**Kick-off: five-finger robotic hand, right side**

University robotics laboratories are tendering for hands that use tools and objects made for people, and humanoid builders ask for the same. They need a dexterous five-finger hand for the end of a robot arm. We plan 200 a year.

**Task**
- 20 independently driven axes. Every digit curls, the fingers fan by 15° to each side, and the thumb works both beside and in front of the palm.
- Carry 2 kg in a closed grip and 1 kg between the tips.
- Press with 10 N, peak, at the pad of any straight digit.
- Go from open to closed within 1 s.
- Know every joint's angle at switch-on, without a homing move.

**Size and mass**
- At most 250 mm from flange to fingertip.
- Palm at most 100 mm wide without the thumb; fingers at most 20 mm wide.
- Nothing more than 35 mm behind the flange axis, because the arms fold the hand against themselves.
- At most 1.2 kg.

**Interfaces**
- Arm flange ISO 9409-1-31.5-4-M5: four M5 on 31.5 mm, 20 mm pilot, 5 mm pin. The arms have no room for any of our equipment.
- One Micro-Fit 3.0 2x2 plug brings 24 V, at most 70 W, and CAN FD. The robot's stop circuit cuts this supply.

**Use**
- Dry indoor laboratories, no washing.
- 100,000 full grasps between overhauls.
- Tenders ask that laboratory staff can exchange a finger with hand tools, without soldering.

**Making**
We have CNC machining, sheet metal, printing and assembly in house. Regular suppliers cover castings, forgings, mouldings, springs, gears, grinding, heat treatment, coatings, circuit boards, cables and small drives.

The designer's answer:

**What a straight finger asks of its hinges**

The 10 N press sets the drives. I want a finger of human length: 42.5 mm from base to middle hinge, 28 mm to the end hinge, and the pad 20 mm beyond that. A straight finger then loads its base hinge with 10 N x 90.5 mm = 0.91 N m, the middle one with 10 x 48 = 0.48 N m and the end one with 0.20 N m. Closing takes about 100° at the middle hinge, so 1 s means more than 100°/s.

**Where fifteen bending motors go**

The arm takes no equipment, so the motors sit in the palm or in the fingers. From the palm I would pull tendons. On a pulley of 7 mm radius, about what a slim finger allows, the base tendon carries 905 / 7 = 129 N, and each outer tendon crosses the hinges below it. Exchanging a finger would mean threading and tensioning tendons in a laboratory. I put the motors in the fingers, and every digit becomes a unit that plugs in.

The obvious place is the hinge axis, in line with a reducer. Reducer and bearings take 11.8 mm across the finger and the motor 9.5 mm. That is 21.3 mm before any wall, and the limit is 20. So the reducer stays on the axis, and the motor lies across the segment, 15 mm away (13.2 mm for the end joint). A direct 3:1 gear pair doesn't work: the ring slot and the motor's radius keep the axes 13.5 mm apart, which makes the wheel 20 mm across and the finger about 23 mm thick. An idler bridges the distance, so a wheel of 36 teeth fits a finger 16 mm thick and 18 mm wide.

Pinion to wheel gives 36/12 = 3, the planetary reducer 200, together 600:1. At 13,700 rpm the hinge turns at 137°/s. I reckon with 50% efficiency, so 0.91 N m needs 905 / (600 x 0.5) = 3.0 mN m from a 12 mm motor that gives 6 at peak. The middle joint needs 1.6 of 3.4 mN m. The reducer is a special, rated at 0.5 N m running and 1.1 N m peak. The drive is set to 0.45 and 1.0 N m, so 10 N needs the peak range; about 5 N is what a straight finger can keep moving against.

**A hinge that closes without glue**

A ring 6.5 mm wide turns between two cheeks. The reducer's barrel is its output and is pressed into the ring, with two flats as the key, up to a collar. Its journals run in two 8 x 12 x 2.5 bearings. An acetal washer around the far bearing backs the ring during pressing, so the bearing doesn't take the force. The reducer's fixed member is held by a steel torque plate, with a hexagon in the reducer and two posts in the cheek. The joint can be pressed apart again.

**Fanning the fingers**

The four finger roots are 20.6 mm wide at 21 mm pitch. Each finger's base ring has a stem in two bearings 10.95 mm apart; the 10 N press puts 905 / 10.95 = 83 N on each. A motor straight behind the stem would occupy the space where the finger's cable has to bow. I set it 23 mm lower, in the palm, and drive the stem through a toothed sector: 75/40 x 80 = 150:1. At 0.5 N m on the joint, the gearhead sees 0.5 x 40/75 = 0.27 N m, of 0.35 allowed. The drive has to be at least 52% efficient to reach its rated 0.25 N m.

**The thumb**

The palm's lower corner is cut at 45°, and the thumb's bracket swivels along that cut with its motor and a 256:1 gearhead inside. A quarter turn takes the thumb from in front of the palm to beside it. The pad's force passes 21 mm from the swivel axis, so 10 N there loads the swivel with 0.21 N m, of 0.45 rated.

**Wires across moving hinges**

The reducer fills the hinge axis, so cables cross behind it. At the middle hinge a 1 mm cable runs in a groove whose floor is 6.8 mm from the axis. Bending by 100° draws out about 7.3 x 1.745 = 13 mm. A free bow would stand up behind the knuckle and catch on things, so the slack lies as one flat turn round a hub of 3.3 mm radius in the cover, which is only 2.5 mm high. At the four base hinges the thicker digit cables bow under a printed guard with a rib between neighbours. Both kinds have 0.025 mm strands of hard copper alloy: at a given bend they strain half as much as 0.05 mm ones. The thumb's two loops lie open in its crook, where they can still catch; a guard for them has to be worked out.

Each driver board sits beside its motors, whose pins are soldered into it. One magnet on each rotor serves commutation. A second gives each joint's angle at switch-on: it sits on the joint's output, or for the spread on its gear wheel, which turns only 28° either way.

**Making 200 hands**

That is 1,000 digits a year: enough for good fixtures, too few for dies. Segment bodies, rings and root housings are milled from 7075, because bearing seats and gear pockets leave thin walls. The palm frame, plate and covers are 6061. Inside corners follow cutters of 2, 3 and 6 mm, and each drive is bored from the two sides of its segment. Steel gears are hobbed, and the idlers are bronze because they run on plain pins. The fingertip is nitrile rubber from a simple press mould, bonded over an aluminium core. The guard is printed in PA12, since it is hollow, ribbed and lightly loaded. Motors, gearheads, bearings and magnets are bought.

**Assembly and exchange**

Pinions go onto bare motor shafts before the magnets. The base and middle hinges are pressed together first, and the middle segment joins them with its end hinge already closed. Then come boards with their cables already soldered on, side plates and cable covers. Finished fingers are screwed into the frame from behind. To exchange one, staff remove the guard (four screws), back cover (five), cable clamp (two) and two root screws, and also, with the thumb swung beside the palm, the palm plate (fourteen) to lay the root motor's lead. Then they unplug it.

**Check against the brief**

- 20 axes: met, 15 bends, four spreads and one swivel. Thumb beside and in front of the palm: met by the swivel's 90°.
- Fanning by 15°: met when the fingers fan together (at least 19.3 mm between centre lines, for 18 mm fingers). Neighbours are 3 mm apart, so one finger can't use its whole spread alone.
- 10 N at a straight pad: met on paper at all three hinges and the swivel. Efficiency and the special reducer's rating have to be tested.
- 2 kg in a closed grip: hooked over four fingers, 4.9 N x 56.5 mm = 0.28 N m at each base, of 0.45. Enough there. Held sideways, the load lies at most 42.5 mm from the spread axis, because a closed finger turns back at its middle hinge. That asks 4.9 x 42.5 mm = 0.21 N m of each spread drive, of 0.25 running. Enough on paper; the grip is to be tested.
- 1 kg between the tips: to be tested. With 10 N from each side it needs a friction coefficient of 9.8 / 20 = 0.49.
- Holding either load once the stop circuit has cut the supply: missed, as set out below.
- Closing in 1 s: 100 / 137 = 0.73 s, and 90 / 107 = 0.84 s for the swivel. Met at running speed; starting and stopping to be tested.
- Angle at switch-on: met, as no angle magnet turns more than 100°.
- Length: 223 mm, met. Palm width: 86.5 mm over the guard, met. Fingers: 18 mm, met. Back: 31.5 mm at the wrist ring, met.
- Mass: I budgeted 930 g. The pieces add up to about 1.05 kg with the adapter, over my budget and under the limit; to be weighed.
- Flange and plug: met, with four M5 on 31.5 mm, 20 mm pilot, 5 mm pin hole and a keyed Micro-Fit 2x2 socket. CAN FD has its two wires; the link is to be tested.
- 70 W: the 12 V converter gives at most 5 A, 60 W, which leaves 10 W for losses and logic. Met only if the converter is more than 60 / 70 = 86% efficient, which has to be measured.
- 100,000 grasps: to be tested, above all on the cables and reducers.
- Finger exchange: met for the four fingers, with 27 screws. The thumb comes off only together with its bracket, and isn't met yet: its sensor plug doesn't pass the frame's 3 mm hole, and two cable grommets are glued in. The hole must grow and the grommets hold without glue.

Some weak spots stay open. The thumb meets a finger tip to tip or at its side, never flat pad to pad; whether that serves the laboratories has to be asked. At full bend the middle ring passes the segment below with only 0.04 mm to spare, which milling tolerances can use up, so the notch in that segment must be cut deeper before release. There is no slip clutch, so a hard knock goes into the gears; what their teeth bear must be worked out, and a clutch added if that is too little. There are no brakes, so after a stop only gear friction holds an object. That one is the gravest, because a 2 kg tool could fall on someone: before release the drives must be changed so that they hold an object without power, in the closed grip and between the tips. Without counting on friction, that takes 0.28 N m / 600 = 0.47 mN m on a base motor's shaft in the closed grip, and up to 0.91 N m / 600 = 1.5 mN m between the tips. A spread motor's shaft needs up to 0.21 N m / 150 = 1.4 mN m. A brake on the shaft finds no room in the finger, where pinion, motor and board fill the 16 mm between the side plates. Still to be worked out are a brake or a self-locking gear that fits, which of the 20 drives need it, and how staff free a caught hand while the power is off. The model doesn't have this change yet: it still shows the drives without brakes. The hinge gaps are unsealed, which suits a dry laboratory and nothing wetter.

design.py (build123d, millimetres) builds the pieces and their assembly, and ends with product, the parts list, where each made piece names the folder of its shop programs. Its other words: bodies: what moves as one, the first standing still; joins: how the copies of a body hold; joints: a tree, each at 0 in the pose drawn; couples: gears, screws, belts and cables; order: each copy with the way it comes from, and how far; show: about six seconds of the product at work; stands: false if it is held, hung or bolted down; mounted: what a wall, door or bench holds; part_of: the larger machine; yearly: how many are made in a year; spec: the ratings, loads, sizes and flows of such a product; drives: what moves each axis; tools: tool points with their payload; harnesses: wires and cables with their ends, holds and runs, cut to length; tolerances: datums, sizes and fits that matter, by piece. Part 1 of 3:

FILE: design.py
"""Five-finger dexterous right hand: 20 driven axes, motors in the fingers."""
from collections import defaultdict
from math import acos, cos, degrees, hypot, pi, radians, sin, sqrt, tan

from build123d import *


# ---- Digit: X along the hinges (gears on +X, boards on -X), -Y the pad side, Z toward the tip
FINGER_W, PLATE_T = 18, 1
SIDE = FINGER_W / 2 - PLATE_T
FIRST_L, MIDDLE_L, TIP_L = 42.5, 28, 26.5
CHEEK_R, END_CHEEK_R, CHEEK_GAP = 8, 7, 0.3
MIDDLE_LEAN, END_LEAN = 4, 3  # backward, in the open hand
SLOT_W, RING_W, RING_R, END_RING_R = 7.6, 6.5, 7.2, 6.7
END_SLOT_LIP, END_SLOT_HALF = 5.7, 5.4
NOTCH_Y, NOTCH_Z = -5.1, 33.7
MIDDLE_FOOT, MIDDLE_FRONT_FOOT = 5.9, 6.5
EAR_IN, EAR_NECK, EAR_OUT, EAR_LOW, EAR_TOP, EAR_PLAY = 4.5, 5.9, 7.6, 6, 9.6, 0.1
RECESS_X, RECESS_Y, RECESS_Z = 7.3, -4.3, 9.9
TAB_HALF, TAB_NECK, TAB_LOW, TAB_TOP = 5.7, 4.4, 6.8, 12
CORE_W, CORE_TOP, BLADE_W, BLADE_T, BLADE_TOP = 14.6, 15, 10, 7, 22.5
CAP_W, CAP_T, CAP_FOOT, CAP_FRONT_FOOT = 17.6, 14.2, 6.2, 7.2
CAP_ROWS = [(CAP_FOOT, CAP_W, CAP_T, 1), (11, CAP_W, 14.1, 1), (16, 17.4, 13.8, 1.2), (20, 16.4, 13.2, 1.5), (23, 14.4, 11.8, 1.6),
            (25.2, 11.8, 8.4, 1.5), (TIP_L, 9.4, 3.4, 1)]  # height, width, thickness, corner
CAP_PLAY, CAP_HOLE, TIP_PAD = 0.06, 2.8, (0, -6.3, 20)
EAR_SCREWS = [(-6.1, 7.85), (6.1, 7.85)]
TIP_SCREWS = [(-4.2, 9.7), (4.2, 8.7)]
ROW = 6.35
FIRST_SCREWS = {1: [(-ROW, 9), (-ROW, 21.2), (-ROW, 31.6), (ROW, 9), (ROW, 21.2), (ROW, 33.4)],
                -1: [(-ROW, 6.8), (-ROW, 18.8), (-ROW, 31.8), (ROW, 6.8), (ROW, 21.2), (ROW, 35.6)]}
MIDDLE_SCREWS = {1: [(-5.65, 20), (5.65, 20)], -1: [(-5.55, 23), (5.55, 23), (-3.4, 20.2)]}

# ---- Bending drive, along the hinge axis from the middle of the finger
REDUCER_D, REDUCER_FLATS, REDUCER_RATIO, REDUCER_HEX = 12, 11, 200, 4
BARREL_D, BARREL_PRESS = REDUCER_D - 0.1, 0.025  # the barrel passes the bearing seat on its way into the ring
BARREL_COLLAR, EYE_LEAD = 0.7, 0.3  # the flats end at a collar, which stops on the floor of the eye's counterbore
THRUST_D, THRUST_T, FAR_PLAY = 13.6, 0.5, 0.1  # the thrust washer is met before either ring of the far bearing
JOINT_BEARING = (8, 12, 2.5)  # MR128, open
BEARING_IN = 3.4
BEARING_OUT = BEARING_IN + JOINT_BEARING[2]
GEAR_FLOOR, GEAR_X, GEAR_W = 6.7, 6.85, 1
MODULE, PINION_Z, WHEEL_Z, IDLER_Z, END_IDLER_Z = 0.3, 12, 36, 26, 20
BACKLASH, SHIFT = 0.1, {PINION_Z: 0.3, WHEEL_Z: 0.3, IDLER_Z: -0.3, END_IDLER_Z: -0.3}  # in modules
SHAFT_D, PRESS, SNUG, RUN = 2, 0.015, 0.02, 0.04
BOND, FILL = 0.03, 0.1  # room for retaining compound: on round seats, and between flats
PIN_L, PIN_FLOOR = 3, 4.9
SPIGOT_L, SPIGOT_BORE = 3, 2.3  # the torque plate's hexagon
POST_D, POST_R, POST_ANGLE, POST_TOP, POST_ROOM = 2, 6.8, 36, 7.95, 0.1
TORQUE_PLATE_D, TORQUE_RELIEF_D, TORQUE_RELIEF = 11.3, 10, 0.15  # the relief clears the bearing's inner ring
BASE_MOTOR_D, SMALL_MOTOR_D, MOTOR_L, MOTOR_TAIL = 12, 10, 9.5, -5
MOTOR_FACE = MOTOR_TAIL + MOTOR_L
MOTOR_SCREW_R, MOTOR_SCREW_SEAT, MOTOR_THREAD, HEAD_SLOT_W = 3.75, 6, 2, 2.6
MOTOR_OFFSET = MODULE * ((WHEEL_Z + PINION_Z) / 2 + IDLER_Z)
END_MOTOR_OFFSET = MODULE * ((WHEEL_Z + PINION_Z) / 2 + END_IDLER_Z)
PINION_HOLE, GEAR_ROOM, IDLER_ROOM = 4.8, 0.3, 0.5
TERMINAL_D, TERMINAL_R, TERMINAL_ANGLES = 0.5, 3.4, (-25, 0, 25)
MAGNET_D, MAGNET_T, MAGNET_OUT = 3, 1, 0.8
HOLDER_D, HOLDER_L, HOLDER_ROOM, MAGNET_SEAT, STUB_L = 4, 2, 4.6, 3.05, 0.8
JOURNAL_END, JOURNAL_BORE = BEARING_OUT - 0.1, 6.4
BOARD_T, BOARD_GAP, BOARD_PLAY = 0.8, 2.1, 0.15
BOARD_X, SENSOR_GAP = MOTOR_TAIL - BOARD_GAP, BOARD_GAP - MAGNET_OUT
BAY_HALF, BOARD_SEAT_R = 4.9, 5.5
MIDDLE_BAY = [(-3.4, 9.3), (3.4, 9.3), (4.6, 10.6), (6.6, 10.6), (6.5, 20.6), (4.1, 21.9), (4.1, 26), (-4.1, 26), (-4.1, 22.2), (-2, 21.3),
              (-2, 18.8), (-6.65, 18.8), (-6.65, 10.7), (-4.6, 10.7)]
MIDDLE_WELL = [(-3.8, 9.9), (3.8, 9.9), *MIDDLE_BAY[2:5], (3.5, 21.6), (3.5, 26), MIDDLE_BAY[7], (-4.1, 22.9), (-2, 21.9), *MIDDLE_BAY[10:]]  # leaves three ledges
PAD_W, PAD_L, SMALL_PAD_L, PAD_T, PAD_POCKET, POCKET_PLAY = 8, 12, 8, 0.4, 0.3, 0.6
FIRST_COOLING, MIDDLE_COOLING = [(0, 2.6), (0, FIRST_L - 2.6)], [(0, 27)]  # over the ledges that carry the boards
FILM_W, FILM_L, FILM_T, SOLDER_RELIEF = 8.6, 6.6, 0.05, 0.65  # solder joints are trimmed to 0.5, and have 0.7 up to the film
FIRST_JOINTS, MIDDLE_JOINTS = [(0, 13.6), (0, 28)], [(1.2, 13.6)]

# ---- Cable ways
WIRE_X, SQUEEZED_D, KNUCKLE_D = MOTOR_TAIL - BOARD_GAP / 2, 2.1, 1  # in its sleeve a digit cable is 2.3 across
BOOT_Z, BOOT_D, BOOT_SEAT, BOOT_HEAD, BOOT_TIP, BOOT_L = 12.5, 3, 1.2, 5.8, 5, 3.4
BOOT_BAY, BOOT_FLOOR, BOOT_LIP = 6, -4.05, 0.6
CRIMP_D, CRIMP_L, FERRULE_D, BELL_R = BOOT_D - RUN, 0.6, 3.8, 4
FIRST_EXIT, MIDDLE_EXIT, EXIT_BAY = (29.8, 33.6), (11, 14.6), (6.8, 26.8)
FIRST_PADS, MIDDLE_PADS = [(3.1, BOOT_Z), (3.1, 28.6)], (4, 14.2)  # where the wires are soldered
COVER_L, COVER_H, COVER_X = 8.4, 2.5, (-8.8, 9)
LANE_W, LANE_DEPTH, LANE_RAMP, HOOD_T = 1.6, 1.2, 10, 0.8  # the knuckle cable's way, under the covers and round the cheek
LANE_X, LANE_WALL, HOOD_H = LANE_W / 2 - SIDE, LANE_W - SIDE, LANE_DEPTH + HOOD_T
COIL_Y, COIL_L, HUB_R, HOOD_EAR_D = -2.2, 18.4, 3.3, 4.2  # the room for its slack in the first cover
FIRST_GRIP, MIDDLE_GRIP, GRIP_ANGLE, GRIP_L, GRIP_END, GRIP_DEPTH = (-4.2, 0.5), (LANE_X, -1.2), 12, 3, 1.6, 0.9
FIRST_COVER_Z, MIDDLE_COVER_Z, COVER_BEVEL = 34, 8.6, 0.8
FIRST_COVER_SCREWS, MIDDLE_COVER_SCREWS = [(-1.5, -1.4), (-1.5, -13.4)], [(-1, -2.6), (4.4, -2.6)]
FIRST_GUIDE, MIDDLE_GUIDE, GUIDE_W, GUIDE_H, GUIDE_RELIEF = 4.8, 7, 1, 1.7, 0.4
TAPER = degrees((CHEEK_R - END_CHEEK_R) / MIDDLE_L)

# ---- Finger root, in the digit's frame
ROOT_W, ROOT_FRONT, ROOT_BACK, ROOT_FOOT, ROOT_COVER_T = 20.6, 9.5, 19.5, -35, 1
ROOT_BEARING, REAR_BEARING = (10, 15, 3), (6, 13, 3.5)  # 6700 before the sector and 686 behind it, back to back
ROOT_BORE, ROOT_FLOOR, GEAR_LIFT, REAR_Y = 13.6, 16.3, 0.3, 20.2
REAR_BOSS_D, REAR_LIP_D, PILOT_L, PILOT_FOOT = 15.2, 11.8, 1.2, -2.6
REAR_TOP, SPACER_Y, GEAR_Y = REAR_Y + REAR_BEARING[2], ROOT_FRONT + ROOT_BEARING[2], ROOT_FLOOR + GEAR_LIFT
NECK_H, COLLAR_Y, COLLAR_D = 8.4, 8.4, 11.2
STEM_END, TENON_L, TENON_W, TENON_H = ROOT_FLOOR, 7.2, 3.8, 1
STEM_HEX, STEM_HEX_END, STEM_TIP = 6.35, REAR_Y - 0.3, REAR_TOP - 0.2  # for a quarter-inch broach
STEM_CAP_T, STEM_CAP_GAP, STEM_CAP_EDGE, RACE_SHOULDER = 1.6, 0.3, 0.8, 8.6
ROOT_MODULE, SECTOR_Z, SECTOR_TEETH, SPREAD_WHEEL_Z, SECTOR_W, SECTOR_HUB_D = 0.4, 75, 8, 40, 2.6, 11
SECTOR_ROOM = [(3, -2), (9.3, -11.6), (9.3, -13.6), (4, -16)]  # one half
ROOT_MOTOR_Z = -ROOT_MODULE * (SECTOR_Z + SPREAD_WHEEL_Z) / 2
ROOT_MOTOR_D, ROOT_MOTOR_L, GEARHEAD_L, GEARHEAD_RATIO, OUTPUT_HEX, OUTPUT_HOLE = 14, 7, 7, 80, 4, 8
GEARHEAD_FACE, SUN_ENTRY, BOSS_D, ROOT_BOARD_D = 15.5, 5, 17, 16.6
BOSS_END = GEARHEAD_FACE - GEARHEAD_L - ROOT_MOTOR_L - BOARD_GAP
ROOT_SCREWS = [(-8.2, -16), (8.2, -16)]
SENSOR_W, SENSOR_L, SENSOR_WALL, SENSOR_PADS = 6.4, 10, 0.8, -3.3  # the joint sensor board
GEAR_TOP = GEAR_Y + SECTOR_W
CLAMP_Z, CLAMP_H, CLAMP_T, CLAMP_WIRE_X = -31.8, 5, 3.5, -5.35
CLAMP_GROOVE, CLAMP_FLARE_R, CLAMP_FLARE_Z, LEAD_W, LEAD_DEPTH = 2.5, 3, 0.5, 1.6, 1.2
CLAMP_POCKET = GEAR_TOP + HOLDER_L + SENSOR_GAP + BOARD_T - ROOT_BACK - ROOT_COVER_T
CLAMP_SCREWS = [(x, CLAMP_Z) for x, z in ROOT_SCREWS]
ROOT_COVER_SCREWS, GREASE_HOLE, GREASE_D = [(-8.9, 0), (4.5, 7.7), (8.6, -3.5)], (8.5, -11.4), 1.1
GUARD_H, GUARD_T, GUARD_RIB, GUARD_R, GUARD_PLAY, GUARD_WINDOW = 18, 1.4, 1.2, 5, 0.3, (-0.5, 5)
GUARD_ROWS = [(0, -10.3, 12.5, -45, 23), (15.5, -6.3, 12.5, -31, 23), (GUARD_H, -3.8, 10.8, -27, 20.5)]  # height, left, right, foot, top
GUARD_SCREW, GUARD_POST_D, GUARD_SEAT = (8.6, -8), 5, 3.5

# ---- Palm and wrist, from the middle of the flange face
PALM_HALF, PALM_FRONT, PALM_PLATE_T, PALM_BACK = 42.5, -17, 4, 11.5
FRAME_FRONT = PALM_FRONT + PALM_PLATE_T
FINGER_PITCH, FINGER_STEP, FINGER_Y, LITTLE_Z, KNUCKLE = 21, 3.6, -9, 115, 12
FINGERS = [((i - 1.5) * FINGER_PITCH, LITTLE_Z + i * FINGER_STEP) for i in range(4)]
PALM_FOOT, HEEL_Z, DIAGONAL = 24.5, 27.5, 27.5  # the cut corner runs along z = x + DIAGONAL
STRIP, GROOVE_Z, GROOVE_PITCH, GROOVE_DEPTH, PALM_EDGE = (-13.5, 17.8), 27.9, 5.18, 0.3, 0.4
PALM_SCREWS = [(-39.6, 99.7), (-17.7, 103.4), (2.9, 107.2), (24.1, 110.8), (39.6, 110.8), (-21, 81), (0, 84.8), (21, 88.5), (-39.6, 79.3),
               (-39.6, 59.6), (-21, 45.5), (0, 49.5), (-38.4, 27.3), (-3.9, 27.4)]
PLATE_POCKETS, PLATE_POCKET = [(-35.5, -25, 32, 97), (-17, -4, 33, 99), (4, 17, 53, 103), (25, 37, 72, 106)], 2.2
FRAME_WALL, FRAME_FLOOR, CAVITY_FOOT, FOOT_RIGHT = 5, 1.5, 30, 13
CAVITY_TOP, MAIN_BOARD_PLAY = (75.2, 88), 0.6
MAIN_BOARD_Y, MAIN_BOARD_T, MAIN_BOARD_TOP, PILLAR_D = -5.5, 1.6, 68, 5
PILLARS = [(-21, 45.5), (0, 49.5), (-21, 58), (12, 59)]
HEAT_STEP, HEAT_PAD = (-23.3, 39.3), (-29.6, 35.3)  # the frame cools the 12 V converter
HEEL_RELIEF = 4  # clears the bracket's corner
EDGE_PLUGS, UPRIGHT_PLUGS, UPRIGHT_PLUG_Z, POWER_PLUG = (-30, -11, -2.6, 5.8, 14.2, 22.4), (-29.5, -12.5, -4.2, 4.2), 57, (-10.5, 49)
SENSOR_PLUGS = [(-23.2, 64.7, 90), (-17.8, 64.7, 90), (5.6, 50.8, 90), (12, 53.3, 0), (18.3, 58.8, 0)]  # x, z and turn
CHANNEL_W, CHANNEL_DEPTH, CHANNEL_L = 7, 3.6, 26
BACK_H, BACK_INSET, BACK_WALL, BACK_T = 5.5, 0.3, 3.2, 1.2
BACK_FOOT, BACK_BEVEL, BACK_NOTCH, BACK_NOTCH_L, BACK_BOSS_D = 24.8, 3, 2.2, 7, 6.4
BACK_SCREWS = [(-39.6, 68), (-39.6, 36), (-18, 27.8), (20, 52), (39.6, 80.5)]
WRIST_D, WRIST_H, WRIST_ROOF, WRIST_ROOM_D = 63, 16, 13, 51
LUG_BACK, LUG_RIGHT, LUG_TOP, LUG_FILLET = -7.5, 5.6, 24.3, 3
LUG_SCREWS, LUG_SEAT = [(-24.6, 19.8), (1.6, 19.8)], -13.5
FOOT_SCREWS, INLET, INLET_D = [(-12, 7.5), (5, 7.5)], (-4, 5), 7
RADIAL_Z, RADIAL_ANGLES, RADIAL_SEAT = 3.6, (45, 135, 225, 315), 28.4
PORT_W, PORT_H, PORT_FACE, PORT_BACK, PORT_BODY_W = 17, 11.8, -30.4, -17, 12
PORT_MOUTH, PORT_RECESS, HEADER_Y = (11, 9.6), 3, -2
HEADER_W, HEADER_DEPTH, HEADER_PITCH, HEADER_CAVITY, HEADER_PIN, HEADER_KEY, LATCH = 7.4, 6.5, 3, 2.6, 0.64, 0.7, 1.4  # Micro-Fit 3.0
PORT_SCREWS, PORT_EAR = [(-20, -9.2), (-20, 9.2)], 3.2
MARK, MARK_D = (-WRIST_D / 2, 0, 13.6), 1.6
RELIEF, RELIEF_D, RELIEF_DEPTH = (21, -7), 13, 1.5  # clears the swinging bracket
ADAPTER_D, ADAPTER_T, ADAPTER_BORE, ADAPTER_PLAY = 54, 7, 14, 0.06
FLANGE_PCD, FLANGE_PILOT, FLANGE_PILOT_L, FLANGE_PIN, FLANGE_SCREW_L = 31.5, 20, 2.5, 5, 10  # ISO 9409-1-31.5-4-M5

# ---- Thumb bracket: Z along the swivel axis, X out of the palm, Y toward the thumb's back
SWIVEL_AT, SWIVEL_TILT = (12.45, -7.5, 24.75), 45
BRACKET_W, BRACKET_FRONT, BRACKET_L, BRACKET_FLOOR, BRACKET_GAP = 20.5, 9.5, 38, 2, 0.5
THUMB_AT = (21, -7.4, 33)
SEAT_R, SEAT_T, SEAT_FOOT, SEAT_NECK, SEAT_FILLET = 11.5, 8.4, 21.5, 9.5, 4
SET_SCREW_ANGLE, SET_SCREW_Y = 29, 13
SWIVEL_GEARHEAD_L, SWIVEL_RATIO, SWIVEL_SHAFT_D, TANG_T, TANG_HOLE = 16, 256, 7, 4, -4.2
GEARHEAD_SCREWS = [(3.9, 3.9), (-3.9, 3.9), (-3.9, -3.9), (3.9, -3.9)]
BRACKET_CAP_T, BRACKET_CAP_SCREWS, CAP_SPIGOT = 2, [(7.2, -7.9), (7.2, 7.9)], 1
BLOCK_Z, BLOCK_T, BLOCK_R, BLOCK_FOOT, BLOCK_END, BLOCK_SCREWS = 40.4, 5.8, 7.4, 4, -18.6, (-11.2, -16)
TRUNNION_L, TRUNNION_ROOM_D, BLOCK_LEAD_Z, BLOCK_LEAD_D = 3, 10.6, 3.6, 2
BLOCK_POCKET = TRUNNION_L + SENSOR_GAP + BOARD_T
THUMB_INLET_Z, THUMB_INLETS, GROMMET_D = 49.8, (-6.4, 0.8), 6  # a JST SH plug passes the holes
BRACKET_OUTLET = (2.8, BRACKET_W / 2, 33)
WASHER_D, WASHER_T = 7, 0.8

# ---- Screws and cutters
PITCH = {1.4: 0.3, 2: 0.4, 3: 0.5}
CLEAR = {1.4: 1.6, 2: 2.2, 3: 3.4, 5: 5.5}
SINK = {1.4: 2.5, 2: 4.2, 3: 6.2, 5: 9}
MICRO_HEAD_D, MICRO_HEAD_H, COUNTERSINK = 2.3, 0.5, 4.5
COVER_SINK, GEARHEAD_SINK, BRACKET_CAP_SINK, PALM_SINK, BACK_SINK, FLANGE_SINK = 1.3, 1, 1.2, 2.2, 2.6, 2.5
COVER_THREAD, PLATE_THREAD, M2_THREAD, STEM_THREAD, ROOT_THREAD = 2.3, 3, 4.2, 4.8, 6.2
LUG_THREAD, RADIAL_THREAD, FOOT_THREAD, TANG_THREAD = 5, 5.35, 6, 7
SMALL_R, MILL_R, LARGE_R = 1.05, 1.55, 3.1  # inside corners left by cutters of 2, 3 and 6
POINT = 0.5 / tan(radians(70))  # length of a 140 degree drill point, in diameters

UP = (Align.CENTER, Align.CENTER, Align.MIN)
DOWN = (Align.CENTER, Align.CENTER, Align.MAX)
CUT = Mode.SUBTRACT


# ================================================================ Features
def polar(r, angle):
    return r * cos(radians(angle)), r * sin(radians(angle))


def at_x(x):
    return Plane.YZ.offset(x)


def at_y(y):
    return Plane.XZ.offset(-y)


def at_z(z):
    return Plane.XY.offset(z)


def facing(point, way):
    """A place whose Z axis points out of a face."""
    return Location(Plane(point, z_dir=way))


def span(u0, u1, v0, v1, mode=Mode.ADD, r=0):
    """A rectangle by its edges."""
    with Locations(((u0 + u1) / 2, (v0 + v1) / 2)):
        if r:
            RectangleRounded(abs(u1 - u0), abs(v1 - v0), r, mode=mode)
        else:
            Rectangle(abs(u1 - u0), abs(v1 - v0), mode=mode)


def discs(points, d, mode=Mode.ADD):
    with Locations(*points):
        Circle(d / 2, mode=mode)


def round_at(sketch, points, r):
    """Rounds the corners of a sketch that lie nearest the points."""
    fillet([sketch.vertices().sort_by_distance((*p, 0))[0] for p in points], r)


def rod(d, z0, z1, mode=Mode.ADD):
    with Locations((0, 0, min(z0, z1))):
        Cylinder(d / 2, abs(z1 - z0), align=UP, mode=mode)


def bored(points, way, d, depth):
    """Flat-bottomed holes, from mouths in a face that looks along way."""
    with Locations(*[facing(p, way) for p in points]):
        Cylinder(d / 2, depth, align=DOWN, mode=CUT)


def drilled(points, way, d, depth):
    bored(points, way, d, depth)
    with Locations(*[facing(p, way) * Pos(0, 0, -depth) * Rot(180, 0, 0) for p in points]):
        Cone(d / 2, 0, POINT * d, align=UP, mode=CUT)


def core_depth(d, depth):
    return depth + 1.7 * PITCH[d]


def tapped(points, way, d, depth):
    drilled(points, way, d - PITCH[d], core_depth(d, depth))
    bored(points, way, d, depth)


def sunk(points, way, d, sink, depth):
    """Counterbored clearance holes."""
    bored(points, way, CLEAR[d], depth)
    bored(points, way, SINK[d], sink)


def lead_in(points, way, d, size):
    with Locations(*[facing(p, way) for p in points]):
        Cone(d / 2, d / 2 + size, size, align=DOWN, mode=CUT)


def on_x(x, points):
    return [(x, y, z) for y, z in points]


def on_y(y, points):
    return [(x, y, z) for x, z in points]


def on_z(z, points):
    return [(x, y, z) for x, y in points]


def hexagon(flats, mode=Mode.ADD):
    RegularPolygon(flats / 2, 6, major_radius=False, mode=mode)


def gear_outline(module, teeth):
    """Involute spur gear, 20 degrees, with a tooth on +X."""
    pitch, shift = module * teeth / 2, SHIFT.get(teeth, 0)
    base, root, tip = pitch * cos(radians(20)), pitch + (shift - 1.25) * module, pitch + (shift + 1) * module
    roll = lambda r: tan(acos(base / r)) - acos(base / r)
    half = lambda r: degrees((pi / 2 + 2 * shift * tan(radians(20)) - BACKLASH) / teeth + roll(pitch) - roll(max(r, base)))
    start = base if base > root + 0.2 * module else root
    with BuildSketch(mode=Mode.PRIVATE) as outline:
        with BuildLine():
            for k in range(teeth):
                point = lambda r, side, k=k: polar(r, 360 * k / teeth + side * half(r))
                for side in (-1, 1):
                    ThreePointArc(point(start, side), point(pitch, side), point(tip, side))
                    if start > root:
                        Line(point(root, side), point(start, side))
                Line(point(tip, -1), point(tip, 1))
                Line(point(root, 1), point(root, -1, k + 1))
        make_face()
    return outline.sketch


# ================================================================ Segments
def idler_offset(teeth):
    return MODULE * (WHEEL_Z + teeth) / 2


def first_outline():
    with BuildSketch(mode=Mode.PRIVATE) as outline:
        discs([(0, 0), (0, FIRST_L)], 2 * CHEEK_R)
        span(-CHEEK_R, CHEEK_R, 0, NOTCH_Z)
        span(NOTCH_Y, CHEEK_R, NOTCH_Z, FIRST_L)
        round_at(outline, [(NOTCH_Y, NOTCH_Z), (NOTCH_Y, FIRST_L - sqrt(CHEEK_R**2 - NOTCH_Y**2))], MILL_R)
    return outline.sketch


def middle_outline():
    low, high = polar(CHEEK_R, TAPER), polar(END_CHEEK_R, TAPER)
    with BuildSketch(mode=Mode.PRIVATE) as outline:
        with BuildLine():
            Polyline((-high[0], MIDDLE_L + high[1]), (-low[0], low[1]), low, (high[0], MIDDLE_L + high[1]))
            ThreePointArc((high[0], MIDDLE_L + high[1]), (0, MIDDLE_L + END_CHEEK_R), (-high[0], MIDDLE_L + high[1]))
        make_face()
        span(0, 10, 0, MIDDLE_FOOT, CUT)
        span(-10, 0, 0, MIDDLE_FRONT_FOOT, CUT)
        Circle(CHEEK_R + CHEEK_GAP, mode=CUT)
    return outline.sketch


def front_recess(mode=Mode.ADD):
    span(-12, RECESS_Y, 0, RECESS_Z, mode, MILL_R)


def drive_room(hinge, toward, idler_teeth, motor_d):
    """Bearing seats, gear pocket, torque plate slots, idler pin hole, motor seat and motor screw holes of one bending drive"""
    pin = hinge + toward * idler_offset(idler_teeth)
    motor = pin + toward * MODULE * (idler_teeth + PINION_Z) / 2
    out = (1, 0, 0)
    bored([(SIDE, 0, hinge)], out, REDUCER_D, SIDE + BEARING_OUT)
    lead_in([(SIDE, 0, hinge)], out, REDUCER_D, 0.3)
    bored([(SIDE, 0, pin)], out, MODULE * idler_teeth + 2 * IDLER_ROOM, SIDE - GEAR_FLOOR)
    drilled([(GEAR_FLOOR, 0, pin)], out, SHAFT_D - 0.2, GEAR_FLOOR - PIN_FLOOR + 0.55)
    bored([(GEAR_FLOOR, 0, pin)], out, SHAFT_D, GEAR_FLOOR - PIN_FLOOR)
    bored([(SIDE, 0, motor)], out, PINION_HOLE, SIDE)
    bored([(-SIDE, 0, motor)], (-1, 0, 0), motor_d, SIDE + MOTOR_FACE)
    bored([(SIDE, side * MOTOR_SCREW_R, motor) for side in (-1, 1)], out, CLEAR[1.4], SIDE)
    with BuildSketch(mode=Mode.PRIVATE) as heads:
        with Locations((0, motor)):
            SlotCenterToCenter(2 * MOTOR_SCREW_R, HEAD_SLOT_W)
    extrude(at_x(MOTOR_SCREW_SEAT) * heads.sketch, SIDE, mode=CUT)
    with BuildSketch(at_x(BEARING_OUT - 0.1), mode=Mode.PRIVATE) as slots:
        for side in (-1, 1):
            angle = 90 * toward + side * POST_ANGLE
            y, z = polar(POST_R - 1, angle)
            with Locations((y, hinge + z)):
                SlotCenterToCenter(2 * (1 + POST_ROOM), POST_D, rotation=angle)
    extrude(slots.sketch, SIDE, mode=CUT)
    along, across = polar(POST_R + POST_ROOM, POST_ANGLE)
    with BuildSketch(mode=Mode.PRIVATE) as opening:  # above the gear floor the slots open into the idler's pocket
        with Locations((0, hinge + toward * along)):
            SlotCenterToCenter(2 * across, POST_D)
    extrude(at_x(GEAR_FLOOR) * opening.sketch, SIDE, mode=CUT)


def first_bay(seat, play=0):
    with BuildSketch(mode=Mode.PRIVATE) as bay:
        with Locations((0, FIRST_L / 2)):
            SlotCenterToCenter(FIRST_L, 2 * (BAY_HALF - play), rotation=90)
        discs([(NOTCH_Y - 4, NOTCH_Z + MILL_R)], 2 * (4.8 + play), CUT)
        if seat:
            discs([(0, 0), (0, FIRST_L)], 2 * (BOARD_SEAT_R - play))
    return bay.sketch


def middle_bay(seat, play=0):
    with BuildSketch(mode=Mode.PRIVATE) as bay:
        Polygon(*(MIDDLE_BAY if seat else MIDDLE_WELL), align=None)
        fillet(bay.vertices(), SMALL_R)
        if play:
            offset(amount=-play)
        discs([(0, MIDDLE_L)], 2 * ((BOARD_SEAT_R if seat else BAY_HALF) - play))
    return bay.sketch


def cover_place(middle):
    """A cable cover's seat: Z out of the segment's back, Y toward the middle hinge."""
    if not middle:
        return Location(Plane((0, CHEEK_R, FIRST_COVER_Z), x_dir=(-1, 0, 0), z_dir=(0, 1, 0)))
    return Rot(TAPER, 0, 0) * Location(Plane((0, CHEEK_R, MIDDLE_COVER_Z), x_dir=(1, 0, 0), z_dir=(0, 1, 0)))


def cover_screws(middle):
    return MIDDLE_COVER_SCREWS if middle else [(-x, y) for x, y in FIRST_COVER_SCREWS]


def cover_holes(middle):
    place = cover_place(middle)
    return [tuple((place * Pos(*p)).position) for p in cover_screws(middle)], tuple(place.z_axis.direction)


def knuckle_groove():
    """Slopes down from the back and runs round the middle hinge, so that the cable lies below a bent knuckle's surface"""
    floor = CHEEK_R - LANE_DEPTH
    with BuildSketch(mode=Mode.PRIVATE) as groove:
        with Locations((0, FIRST_L)):
            Rectangle(3 * CHEEK_R, 3 * CHEEK_R)
            Circle(floor, mode=CUT)
            for angle in (LANE_RAMP - 90, 180):
                with Locations(polar(CHEEK_R, angle)):
                    Rectangle(2 * CHEEK_R, 2 * floor, rotation=angle, mode=CUT)
        span(-2 * CHEEK_R, 0, 0, FIRST_L, CUT)
    return groove.sketch


def make_first_body():
    with BuildPart() as body:
        extrude(Plane.YZ * first_outline(), SIDE, both=True)
        with BuildSketch(Plane.YZ):
            span(-10, 10, -10, RING_R + CHEEK_GAP)
            span(-10, 10, FIRST_L - RING_R - CHEEK_GAP, FIRST_L + 10)
        extrude(amount=SLOT_W / 2, both=True, mode=CUT)
        drive_room(0, 1, IDLER_Z, BASE_MOTOR_D)
        drive_room(FIRST_L, -1, IDLER_Z, SMALL_MOTOR_D)
        extrude(at_x(MOTOR_TAIL) * first_bay(False), -SIDE, mode=CUT)
        extrude(at_x(BOARD_X) * first_bay(True), -SIDE, mode=CUT)
        with BuildSketch(at_x(BOOT_FLOOR)):
            span(0, CHEEK_R - BOOT_SEAT, BOOT_Z - BOOT_BAY / 2, BOOT_Z + BOOT_BAY / 2, r=SMALL_R)
            span(0, 10, *FIRST_EXIT, r=SMALL_R)
        with BuildSketch(at_x(MOTOR_TAIL)):
            span(0, *EXIT_BAY, FIRST_EXIT[1], r=SMALL_R)
        extrude(amount=-SIDE, mode=CUT)
        extrude(at_x(-SIDE) * knuckle_groove(), LANE_W, mode=CUT)
        with BuildSketch(at_y(CHEEK_R)):  # the ferrule slides in with its cable, and the side plate shuts it in
            SlotCenterPoint((-SIDE, BOOT_Z), (WIRE_X, BOOT_Z), BOOT_D)
        extrude(amount=BOOT_SEAT + 0.3, mode=CUT)
        for side, screws in FIRST_SCREWS.items():
            tapped(on_x(side * SIDE, screws), (side, 0, 0), 1.4, PLATE_THREAD)
        tapped(*cover_holes(False), 1.4, COVER_THREAD)
    return body.part


def make_middle_body():
    with BuildPart() as body:
        extrude(Plane.YZ * middle_outline(), SIDE, both=True)
        with BuildSketch(at_z(MIDDLE_L - END_SLOT_LIP)):
            Rectangle(SLOT_W, 20)
        with BuildSketch(at_z(MIDDLE_L - END_RING_R - CHEEK_GAP)):
            RectangleRounded(SLOT_W, 2 * END_SLOT_HALF, MILL_R)
        extrude(amount=20, mode=CUT)
        with BuildSketch(at_z(EAR_TOP)):
            for side in (-1, 1):
                span(-(RING_W + EAR_PLAY) / 2, (RING_W + EAR_PLAY) / 2, side * (EAR_IN - SMALL_R), side * 12, r=SMALL_R)
        extrude(amount=-EAR_TOP, mode=CUT)
        drive_room(MIDDLE_L, -1, END_IDLER_Z, SMALL_MOTOR_D)
        extrude(at_x(MOTOR_TAIL) * middle_bay(False), -SIDE, mode=CUT)
        extrude(at_x(BOARD_X) * middle_bay(True), -SIDE, mode=CUT)
        with BuildSketch(at_x(MOTOR_TAIL)):
            span(0, 10, *MIDDLE_EXIT)
        extrude(amount=-SIDE, mode=CUT)
        for side, screws in MIDDLE_SCREWS.items():
            with BuildSketch(at_x(side * RECESS_X)):
                front_recess()
            extrude(amount=side * SIDE, mode=CUT)
            tapped(on_x(side * SIDE, screws), (side, 0, 0), 1.4, PLATE_THREAD)
            bored(on_x(side * SIDE, EAR_SCREWS if side > 0 else EAR_SCREWS[:1]), (side, 0, 0), CLEAR[1.4], SIDE)
        tapped(*cover_holes(True), 1.4, COVER_THREAD)
    return body.part


def middle_plate_screws(side):
    return MIDDLE_SCREWS[side] + (EAR_SCREWS[1:] if side > 0 else [])


def side_plate(middle, side):
    with BuildPart() as plate:
        with BuildSketch(at_x(side * SIDE)):
            add(middle_outline() if middle else first_outline())
            if middle:
                front_recess(CUT)
        extrude(amount=side * PLATE_T)
        if side < 0:
            with BuildSketch(at_x(-SIDE)):  # room for the thermal pads
                with Locations(*(MIDDLE_COOLING if middle else FIRST_COOLING)):
                    RectangleRounded(PAD_W + POCKET_PLAY, (SMALL_PAD_L if middle else PAD_L) + POCKET_PLAY, MILL_R)
            extrude(amount=-PAD_POCKET, mode=CUT)
            with BuildSketch(at_x(-SIDE)):  # room for the solder joints of wires and motor pins
                with Locations(*(MIDDLE_JOINTS if middle else FIRST_JOINTS)):
                    RectangleRounded(FILM_W + POCKET_PLAY, FILM_L + POCKET_PLAY, MILL_R)
            extrude(amount=-SOLDER_RELIEF, mode=CUT)
        screws = middle_plate_screws(side) if middle else FIRST_SCREWS[side]
        sunk(on_x(side * FINGER_W / 2, screws), (side, 0, 0), 1.4, MICRO_HEAD_H, PLATE_T)
    return plate.part


def make_first_gear_plate():
    return side_plate(False, 1)


def make_first_board_plate():
    return side_plate(False, -1)


def make_middle_gear_plate():
    return side_plate(True, 1)


def make_middle_board_plate():
    return side_plate(True, -1)


WIRE_GRIP = Pos(*FIRST_GRIP) * Rot(0, 0, -GRIP_ANGLE)


def coil_room():
    """One turn from the grip round a hub, which limits the cable's bend, and out along the lane"""
    at = lambda across, along: (WIRE_GRIP * Pos(across, along)).position
    low, high = Vector(LANE_WALL + HUB_R, COIL_Y), at(LANE_W / 2 + HUB_R, GRIP_END)
    flank = (high - low).normalized().rotate(Axis.Z, -90) * HUB_R
    with BuildSketch(mode=Mode.PRIVATE) as room:
        with Locations((0, COIL_Y)):
            SlotOverall(COIL_L, 2 * SIDE, rotation=90)
        discs([low, high], 2 * HUB_R, CUT)
        Polygon((LANE_WALL, COIL_Y), low + flank, high + flank, high, at(-LANE_W / 2, GRIP_END), at(-LANE_W / 2, COIL_L), (LANE_WALL, COIL_L), align=None, mode=CUT)
        round_at(room, [(FIRST_GRIP[0], COIL_Y + COIL_L / 2)], SMALL_R)
        discs([at(0, GRIP_END)], LANE_W)
        span(-SIDE, LANE_WALL, COIL_Y, COIL_L)
    return room.sketch


def cover_block(bevel):
    with BuildPart(mode=Mode.PRIVATE) as block:
        with BuildSketch():
            span(*COVER_X, -COVER_L, 0)
        extrude(amount=COVER_H)
        chamfer(block.edges().filter_by(Axis.X).group_by(Axis.Z)[-1].sort_by(Axis.Y)[0], bevel)
    return block.part


def make_first_cable_cover():
    """Grips the knuckle cable's jacket, bedded in silicone, and houses its slack: a flat coil that draws in as the finger bends, and opens as it straightens."""
    (left, right), ear = COVER_X, FIRST_COVER_SCREWS[1]
    with BuildPart() as cover:
        add(cover_block(COVER_H - HOOD_H))  # the bevel ends on the hood
        with BuildSketch() as hood:
            with Locations((0, COIL_Y)):
                SlotOverall(COIL_L + 2 * HOOD_T, 2 * (SIDE + HOOD_T), rotation=90)
            span(left, right, -COVER_L, 0)
            span(left, 0, 0, COIL_Y + COIL_L / 2 + HOOD_T)
            SlotCenterPoint((ear[0], -COVER_L), ear, HOOD_EAR_D)
            for side in (-1, 1):
                round_at(hood, [(side * LANE_WALL, -COVER_L), (ear[0] + side * HOOD_EAR_D / 2, COIL_Y - COIL_L / 2)], SMALL_R)
        extrude(amount=HOOD_H)
        with BuildSketch() as guide:
            add(hood.sketch)
            span(0, right, 0, FIRST_GUIDE)
            round_at(guide, [(-LANE_WALL, FIRST_GUIDE)], SMALL_R)
        extrude(amount=GUIDE_H)
        extrude(coil_room(), LANE_DEPTH, mode=CUT)
        with BuildSketch():
            with Locations(WIRE_GRIP):
                SlotCenterToCenter(2 * GRIP_L, LANE_W, rotation=90)
        extrude(amount=GRIP_DEPTH, mode=CUT)
        sunk(on_z(COVER_H, FIRST_COVER_SCREWS), (0, 0, 1), 1.4, COVER_SINK, COVER_H)
        mirror(about=Plane.YZ, mode=Mode.REPLACE)  # it faces the middle cover
    return cover.part


def make_middle_cable_cover():
    """Grips the knuckle cable's jacket, bedded in silicone; its hood roofs the cable up to the hinge."""
    (left, right), (x, y) = COVER_X, MIDDLE_GRIP
    with BuildPart() as cover:
        add(cover_block(COVER_BEVEL))
        with BuildSketch() as guide:
            span(left, right, -1, 0)
            span(right - GUIDE_W, right, 0, MIDDLE_GUIDE)
            round_at(guide, [(right - GUIDE_W, 0)], SMALL_R)
        extrude(amount=GUIDE_H)
        with BuildSketch() as hood:
            span(left, right, -1, 0)
            span(left, LANE_WALL + HOOD_T, 0, MIDDLE_GUIDE)
            round_at(hood, [(LANE_WALL + HOOD_T, 0)], SMALL_R)
        extrude(amount=HOOD_H)
        with BuildSketch():
            span(-10, 10, 1.5, 10)
        extrude(amount=GUIDE_RELIEF, mode=CUT)
        for end, depth in ((y - GRIP_L, GRIP_DEPTH), (y + GRIP_END, LANE_DEPTH)):
            with BuildSketch():
                SlotCenterPoint((x, MIDDLE_GUIDE), (x, end), LANE_W)
            extrude(amount=depth, mode=CUT)
        sunk(on_z(COVER_H, MIDDLE_COVER_SCREWS), (0, 0, 1), 1.4, COVER_SINK, COVER_H)
    return cover.part


def make_cable_ferrule():
    """Crimped on the digit cable's sleeve and its aramid cord; the flange takes a pull to the first body's wall. Drawn as crimped"""
    with BuildPart() as ferrule:
        rod(FERRULE_D, -BOOT_SEAT - BOOT_LIP, -BOOT_SEAT)
        rod(CRIMP_D, -BOOT_SEAT, CRIMP_L)
        Hole(SQUEEZED_D / 2)
    return ferrule.part


# ================================================================ Hinge rings and fingertip
def barrel_section(play=0):
    """The reducer's output barrel: round, with two driving flats."""
    with BuildSketch(mode=Mode.PRIVATE) as section:
        Circle((BARREL_D - play) / 2)
        Rectangle(REDUCER_D + 1, REDUCER_FLATS - play, mode=Mode.INTERSECT)
        fillet(section.vertices(), LARGE_R)
    return section.sketch


def eye_mouth():
    bored([(RING_W / 2, 0, 0)], (1, 0, 0), REDUCER_D, BARREL_COLLAR)
    lead_in([(RING_W / 2, 0, 0)], (1, 0, 0), REDUCER_D, EYE_LEAD)


def ring_with_stem():
    journal = ROOT_BEARING[0] / 2
    with BuildPart(mode=Mode.PRIVATE) as ring:
        with BuildSketch(Plane.YZ) as eye:
            Circle(RING_R)
            span(0, COLLAR_Y, -NECK_H / 2, NECK_H / 2)
            round_at(eye, [(RING_R - 1.4, side * NECK_H / 2) for side in (-1, 1)], SMALL_R)
            add(barrel_section(), mode=CUT)
        extrude(amount=RING_W / 2, both=True)
        eye_mouth()
        with BuildSketch():
            Polygon((0, COLLAR_Y), (COLLAR_D / 2, COLLAR_Y), (COLLAR_D / 2, ROOT_FRONT), (journal, ROOT_FRONT), (journal, STEM_END - 0.3),
                    (journal - 0.3, STEM_END), (0, STEM_END), align=None)
        revolve(axis=Axis.Y)
    return ring.part


def make_base_ring():
    """Behind the front bearing its stem carries the sector on a hexagon, and then the rear bearing"""
    with BuildPart() as ring:
        add(ring_with_stem())
        with BuildSketch(at_y(STEM_HEX_END)):
            hexagon(STEM_HEX - RUN)
        extrude(amount=STEM_HEX_END - STEM_END)
        with BuildSketch(at_y(STEM_TIP)):
            Circle(REAR_BEARING[0] / 2)
        extrude(amount=STEM_TIP - STEM_HEX_END)
        chamfer(ring.edges().sort_by(Axis.Y)[-1], 0.3)
        tapped([(0, STEM_TIP, 0)], (0, 1, 0), 2, STEM_THREAD)
    return ring.part


def make_thumb_ring():
    with BuildPart() as ring:
        add(ring_with_stem())
        with BuildSketch(at_y(STEM_END)):
            SlotOverall(TENON_L, TENON_W, rotation=90)
        extrude(amount=-TENON_H)
        tapped([(0, STEM_END + TENON_H, 0)], (0, 1, 0), 2, STEM_THREAD)
    return ring.part


def make_middle_ring():
    with BuildPart() as ring:
        with BuildSketch(Plane.YZ) as eye:
            Circle(RING_R)
            for side in (-1, 1):
                span(side * EAR_IN, side * EAR_OUT, EAR_LOW, EAR_TOP)
                span(side * EAR_IN, side * EAR_NECK, 0, EAR_LOW)
                round_at(eye, [(side * EAR_NECK, EAR_LOW)] + [(side * y, sqrt(RING_R**2 - y**2)) for y in (EAR_IN, EAR_NECK)], SMALL_R)
            round_at(eye, [(side * EAR_OUT, EAR_LOW) for side in (-1, 1)], 0.6)
            add(barrel_section(), mode=CUT)
            discs(EAR_SCREWS, 1.4, CUT)
        extrude(amount=RING_W / 2, both=True)
        eye_mouth()
    return ring.part


def make_end_ring():
    with BuildPart() as ring:
        with BuildSketch(Plane.YZ) as eye:
            Circle(END_RING_R)
            span(-TAB_NECK, TAB_NECK, 0, TAB_LOW)
            span(-TAB_HALF, TAB_HALF, TAB_LOW, TAB_TOP)
            round_at(eye, [(side * TAB_NECK, z) for side in (-1, 1) for z in (TAB_LOW, sqrt(END_RING_R**2 - TAB_NECK**2))], SMALL_R)
            add(barrel_section(), mode=CUT)
            discs(TIP_SCREWS, 1.4, CUT)
        extrude(amount=RING_W / 2, both=True)
        eye_mouth()
    return ring.part


def make_thrust_washer():
    """Sits on the far bearing's rim, against the cheek: it backs the ring while the barrel is pressed in, and takes side loads"""
    with BuildPart() as washer:
        rod(THRUST_D, 0, THRUST_T)
        Hole(JOINT_BEARING[1] / 2)
    return washer.part


def core_shape(play, foot):
    with BuildPart(mode=Mode.PRIVATE) as shape:
        with BuildSketch(at_z(foot)):
            RectangleRounded(CORE_W + play, 2 * TAB_HALF + play, 0.3)
        extrude(amount=CORE_TOP - foot)
        with BuildSketch(at_z(CORE_TOP)):
            RectangleRounded(BLADE_W + play, BLADE_T + play, 2)
        extrude(amount=BLADE_TOP - CORE_TOP)
    return shape.part


def make_tip_core():
    with BuildPart() as core:
        add(core_shape(0, END_CHEEK_R + CHEEK_GAP))
        Box(RING_W + EAR_PLAY, 20, TAB_TOP, align=UP, mode=CUT)
        bored(on_x(CORE_W / 2, TIP_SCREWS), (1, 0, 0), CLEAR[1.4], CORE_W)
    return core.part


def cap_skin():
    with BuildPart(mode=Mode.PRIVATE) as skin:
        for z, width, thickness, corner in CAP_ROWS:
            with BuildSketch(at_z(z)):
                RectangleRounded(width, thickness, corner)
        loft()
    return skin.part

def cap_hollow():
    """Room for the core, the end ring's tab and the cheeks below."""
    with BuildPart(mode=Mode.PRIVATE) as hollow:
        add(core_shape(CAP_PLAY, 0))
        with BuildSketch(Plane.YZ):
            Circle(END_CHEEK_R + CHEEK_GAP)
            span(-10, 0, 0, CAP_FRONT_FOOT)
        extrude(amount=CAP_W, both=True)
        Box(RING_W + 0.2, 20, TAB_TOP + 0.1, align=UP)
    return hollow.part


def make_fingertip_cap():
    with BuildPart() as cap:
        add(cap_skin())
        add(cap_hollow(), mode=CUT)
        bored(on_x(CAP_W, TIP_SCREWS), (1, 0, 0), CAP_HOLE, 2 * CAP_W)
    return cap.part


# ================================================================ Gears and torque plate
def spur(teeth, bore):
    with BuildPart() as gear:
        extrude(gear_outline(MODULE, teeth), GEAR_W)
        Hole(bore / 2)
    return gear.part


def make_pinion():
    return spur(PINION_Z, SHAFT_D)


def make_wheel():
    return spur(WHEEL_Z, SHAFT_D)


def make_idler():
    return spur(IDLER_Z, SHAFT_D + RUN)


def make_end_idler():
    return spur(END_IDLER_Z, SHAFT_D + RUN)


def make_torque_plate():
    """Its hexagon is pressed into the reducer's carrier; the posts stand in the cheek's slots, under the side plate."""
    with BuildPart() as plate:
        with BuildSketch() as outline:
            Circle(TORQUE_PLATE_D / 2)
            for side in (-1, 1):
                with Locations(polar(POST_R - 1, side * POST_ANGLE)):
                    SlotCenterToCenter(2, POST_D - SNUG, rotation=side * POST_ANGLE)
            round_at(outline, [polar(TORQUE_PLATE_D / 2, side * POST_ANGLE + a) for side in (-1, 1) for a in (-10, 10)], 0.6)
        extrude(amount=POST_TOP - BEARING_OUT)
        rod(REDUCER_D, GEAR_FLOOR - BEARING_OUT, SIDE, CUT)
        rod(TORQUE_RELIEF_D, 0, TORQUE_RELIEF, CUT)
        with BuildSketch(at_z(TORQUE_RELIEF)):
            hexagon(REDUCER_HEX + PRESS)
        extrude(amount=-SPIGOT_L)
        chamfer(plate.edges().group_by(Axis.Z)[0], 0.3)
        rod(SPIGOT_BORE, -SPIGOT_L, SIDE, CUT)
    return plate.part


def make_magnet_holder():
    """Brass keeps the magnet's poles away from the steel of its shaft"""
    with BuildPart() as holder:
        rod(HOLDER_D, 0, HOLDER_L)
        rod(MAGNET_SEAT, 0, MAGNET_T, CUT)
        rod(SHAFT_D, 0, HOLDER_L, CUT)
    return holder.part


def make_spread_wheel():
    with BuildPart() as gear:
        with BuildSketch():
            add(gear_outline(ROOT_MODULE, SPREAD_WHEEL_Z))
            hexagon(OUTPUT_HEX, CUT)
        extrude(amount=SECTOR_W)
    return gear.part


SECTOR_TURN = 180 / SECTOR_Z  # the arm points at a tooth gap
SECTOR_HEX = [polar(STEM_HEX / sqrt(3), SECTOR_TURN + 30 + 60 * k) for k in range(6)]


def sector(rim):
    half = 180 * SECTOR_TEETH / SECTOR_Z
    with BuildPart() as gear:
        with BuildSketch() as arm:
            add(rim)
            Polygon((0, 0), polar(20, SECTOR_TURN - half), polar(20, SECTOR_TURN + half), align=None, mode=Mode.INTERSECT)
            Circle(SECTOR_HUB_D / 2)
            round_at(arm, [polar(SECTOR_HUB_D / 2, SECTOR_TURN + side * half) for side in (-1, 1)], MILL_R)
        extrude(amount=SECTOR_W)
        rod(RACE_SHOULDER, 0, REAR_Y - GEAR_Y)
        with BuildSketch():
            Polygon(*SECTOR_HEX, align=None)
        extrude(amount=REAR_Y - GEAR_Y, mode=CUT)
    return gear.part


def make_spread_sector():
    return sector(gear_outline(ROOT_MODULE, SECTOR_Z))


# ================================================================ Finger root
def root_outline():
    with BuildSketch(mode=Mode.PRIVATE) as outline:
        span(-ROOT_W / 2, ROOT_W / 2, ROOT_FOOT, 0)
        fillet(outline.vertices().group_by(Axis.Y)[0], 1)
        Circle(ROOT_W / 2)
    return outline.sketch


def make_root_housing():
    back, front, motor = (0, 1, 0), (0, -1, 0), (0, ROOT_MOTOR_Z)
    with BuildPart() as housing:
        extrude(at_y(ROOT_BACK) * root_outline(), ROOT_BACK - ROOT_FRONT)
        with BuildSketch(at_y(ROOT_FRONT)):
            discs([motor], BOSS_D - RUN)
        extrude(amount=ROOT_FRONT - BOSS_END)
        chamfer(housing.edges().group_by(Axis.Y)[0], 0.3)
        with BuildSketch(at_y(ROOT_BACK)) as room:  # its side walls stop the sector
            Polygon(*[(-x, z) for x, z in SECTOR_ROOM], *reversed(SECTOR_ROOM), align=None)
            fillet(room.vertices().filter_by(lambda v: abs(v.X) > 9), MILL_R)
            discs([motor], ROOT_MODULE * (SPREAD_WHEEL_Z + 2) + 2 * GEAR_ROOM)
        extrude(amount=ROOT_BACK - ROOT_FLOOR, mode=CUT)
        bored([(0, ROOT_BACK, 0)], back, ROOT_BORE, ROOT_BACK)
        lead_in([(0, ROOT_BACK, 0)], back, ROOT_BORE, 0.3)
        bored([(0, ROOT_FRONT, 0)], front, ROOT_BEARING[1], ROOT_BEARING[2])
        lead_in([(0, ROOT_FRONT, 0)], front, ROOT_BEARING[1], 0.3)
        bored(on_y(ROOT_BACK, [motor]), back, OUTPUT_HOLE, ROOT_BACK)
        bored(on_y(BOSS_END, [motor]), front, ROOT_MOTOR_D, GEARHEAD_FACE - BOSS_END)
        lead_in(on_y(BOSS_END, [motor]), front, ROOT_MOTOR_D, 0.3)
        bored(on_y(ROOT_BACK, ROOT_SCREWS + CLAMP_SCREWS), back, CLEAR[2], ROOT_BACK - ROOT_FRONT)
        bored(on_y(ROOT_BACK, [ROOT_COVER_SCREWS[0], GREASE_HOLE]), back, GREASE_D, ROOT_BACK)
        tapped(on_y(ROOT_BACK, [*ROOT_COVER_SCREWS, GUARD_SCREW]), back, 1.4, PLATE_THREAD)
    return housing.part


def make_root_cover():
    """Carries the rear bearing. Its pilot, open where the sector swings, sets that in line with the front one"""
    top, back = ROOT_BACK + ROOT_COVER_T, (0, 1, 0)
    with BuildPart() as cover:
        with BuildSketch(at_y(top)):
            add(root_outline())
            discs(ROOT_SCREWS + CLAMP_SCREWS, CLEAR[2], CUT)
            discs([(0, ROOT_MOTOR_Z)], HOLDER_ROOM, CUT)
            discs([GUARD_SCREW], CLEAR[1.4], CUT)
        extrude(amount=ROOT_COVER_T)
        with BuildSketch(at_y(REAR_TOP)):
            Circle(REAR_BOSS_D / 2)
        extrude(amount=REAR_TOP - top)
        with BuildSketch(at_y(ROOT_BACK)):
            Circle((ROOT_BORE - SNUG) / 2)
            span(-ROOT_W, ROOT_W, -ROOT_W, PILOT_FOOT, CUT)
        extrude(amount=PILOT_L)
        bored([(0, REAR_TOP, 0)], back, REAR_LIP_D, REAR_TOP)
        bored([(0, REAR_TOP, 0)], back, REAR_BEARING[1], REAR_BEARING[2])
        lead_in([(0, REAR_TOP, 0)], back, REAR_BEARING[1], 0.3)
        sunk(on_y(top, ROOT_COVER_SCREWS), back, 1.4, MICRO_HEAD_H, ROOT_COVER_T)
    return cover.part


def make_bearing_spacer():
    """Ground to suit its joint, 0.02 shorter than would just take up the play: the stem's screw then preloads the two bearings"""
    with BuildPart() as spacer:
        rod(COLLAR_D + 0.4, 0, GEAR_Y - SPACER_Y)
        Hole((ROOT_BEARING[0] + FILL) / 2)
    return spacer.part


def make_stem_cap():
    """Clamps inner rings, spacer and sector on the stem, and shields the rear bearing"""
    with BuildPart() as cap:
        rod(RACE_SHOULDER, 0, STEM_CAP_GAP)
        rod(REAR_BEARING[1], STEM_CAP_GAP, STEM_CAP_T)
        chamfer(cap.edges().sort_by(Axis.Z)[-1], STEM_CAP_EDGE)
        with Locations((0, 0, STEM_CAP_T)):
            CounterSinkHole(CLEAR[2] / 2, COUNTERSINK / 2, counter_sink_angle=90)
    return cap.part


def sensor_outline(play=0):
    with BuildSketch(mode=Mode.PRIVATE) as outline:
        SlotOverall(SENSOR_L + play, SENSOR_W + play, rotation=90)
    return outline.sketch


def make_cable_clamp():
    """Grips the digit cable in a bell-mouthed groove; its tongue holds the spread sensor over the wheel's magnet"""
    sensor, half = ROOT_MOTOR_Z - CLAMP_Z, SENSOR_W / 2 + SENSOR_WALL
    with BuildPart() as clamp:
        with BuildSketch(at_y(CLAMP_T)) as outline:
            RectangleRounded(ROOT_W - 0.2, CLAMP_H, 1.5)
            span(-half, half, 0, sensor + (SENSOR_L - SENSOR_W) / 2)
            discs([(0, sensor + (SENSOR_L - SENSOR_W) / 2)], 2 * half)
            round_at(outline, [(side * half, CLAMP_H / 2) for side in (-1, 1)], SMALL_R)
            discs([(x, 0) for x, z in CLAMP_SCREWS], CLEAR[2], CUT)
        extrude(amount=CLAMP_T)
        extrude(at_y(CLAMP_POCKET) * Pos(0, sensor) * sensor_outline(FILL), CLAMP_POCKET, mode=CUT)
        with BuildSketch(at_y(LEAD_DEPTH)):
            span(-LEAD_W / 2, LEAD_W / 2, -CLAMP_H, sensor)
        extrude(amount=LEAD_DEPTH, mode=CUT)
        with BuildSketch(at_z(CLAMP_FLARE_Z)) as groove:
            SlotCenterPoint((CLAMP_WIRE_X, -2), (CLAMP_WIRE_X, SQUEEZED_D - CLAMP_GROOVE / 2), CLAMP_GROOVE)
        extrude(amount=-CLAMP_H, mode=CUT)
        revolve(groove.sketch, Axis((0, SQUEEZED_D + CLAMP_FLARE_R, CLAMP_FLARE_Z), (-1, 0, 0)), 60, mode=CUT)
    return clamp.part


# ================================================================ Thumb root
BRACKET = Location(Plane(SWIVEL_AT, x_dir=(0, -1, 0), z_dir=(sin(radians(SWIVEL_TILT)), 0, cos(radians(SWIVEL_TILT)))))
BLOCK_BASE = -(DIAGONAL - SWIVEL_AT[2] + SWIVEL_AT[0]) * cos(radians(SWIVEL_TILT))
SWIVEL_TAIL = BRACKET_FLOOR + SWIVEL_GEARHEAD_L + ROOT_MOTOR_L
SET_SCREW = Pos(THUMB_AT) * Pos(0, SET_SCREW_Y, 0) * Rot(0, 90 - SET_SCREW_ANGLE, 0)


def bracket_section():
    with BuildSketch(mode=Mode.PRIVATE) as section:
        Circle(BRACKET_W / 2)  # the round back swings past the palm
        span(0, BRACKET_W, -BRACKET_W, BRACKET_W, CUT)
        span(0, BRACKET_FRONT, -BRACKET_W / 2, BRACKET_W / 2)
    return section.sketch


def make_thumb_bracket():
    x, y, z = THUMB_AT
    face = BRACKET_W / 2 - SEAT_T
    with BuildPart() as bracket:
        extrude(bracket_section(), BRACKET_L)
        with BuildSketch(at_y(BRACKET_W / 2)):
            span(BRACKET_FRONT, x + SEAT_NECK, SEAT_FOOT, BRACKET_L)
        extrude(amount=SEAT_T)
        fillet([bracket.edges().sort_by_distance(p)[0] for p in ((BRACKET_FRONT, face, z), (BRACKET_FRONT, face + SEAT_T / 2, SEAT_FOOT))], SEAT_FILLET)
        with BuildSketch(at_y(BRACKET_W / 2)) as seat:
            discs([(x, z)], 2 * SEAT_R)
            span(x, x + SEAT_NECK, SEAT_FOOT, z)
            span(0, BRACKET_FRONT + 1, 0, BRACKET_L, CUT)
            round_at(seat, [(x + SEAT_NECK, z - sqrt(SEAT_R**2 - SEAT_NECK**2))], LARGE_R)
        extrude(amount=SEAT_T)
        bored([(x, face, z)], (0, -1, 0), COLLAR_D + 0.4, y + ROOT_FRONT - face)
        bored([(x, face, z)], (0, -1, 0), ROOT_BEARING[0] + BOND, y + STEM_END + FILL - face)
        with BuildSketch(at_y(BRACKET_W / 2)):
            with Locations((x, z)):
                SlotOverall(TENON_L + FILL, TENON_W + SNUG, rotation=90)
        extrude(amount=SEAT_T, mode=CUT)
        bored([(SET_SCREW * Pos(0, 0, SEAT_R)).position], SET_SCREW.z_axis.direction, 3, SEAT_R - 3)
        rod(BOSS_D, SWIVEL_TAIL + BOARD_GAP, BRACKET_L, CUT)
        bored([BRACKET_OUTLET], (0, 1, 0), GROMMET_D, FRAME_WALL)
        rod(ROOT_MOTOR_D, BRACKET_FLOOR, BRACKET_L, CUT)
        rod(SWIVEL_SHAFT_D + 0.5, 0, BRACKET_FLOOR, CUT)
        sunk(on_z(0, GEARHEAD_SCREWS), (0, 0, -1), 1.4, GEARHEAD_SINK, BRACKET_FLOOR)
        tapped(on_z(BRACKET_L, BRACKET_CAP_SCREWS), (0, 0, 1), 1.4, PLATE_THREAD)
    return bracket.part


def make_bracket_cap():
    shoulder = BLOCK_Z - BRACKET_L
    with BuildPart() as cap:
        extrude(bracket_section(), BRACKET_CAP_T)
        rod(BOSS_D - RUN, -CAP_SPIGOT, 0)
        rod(JOINT_BEARING[0] + 1, 0, shoulder)
        rod(JOINT_BEARING[0], 0, shoulder + TRUNNION_L)
        chamfer(cap.edges().group_by(Axis.Z)[-1] + cap.edges().group_by(Axis.Z)[0], 0.3)
        bored([(0, 0, shoulder + TRUNNION_L)], (0, 0, 1), MAGNET_SEAT, MAGNET_T)
        sunk(on_z(BRACKET_CAP_T, BRACKET_CAP_SCREWS), (0, 0, 1), 1.4, BRACKET_CAP_SINK, BRACKET_CAP_T)
    return cap.part
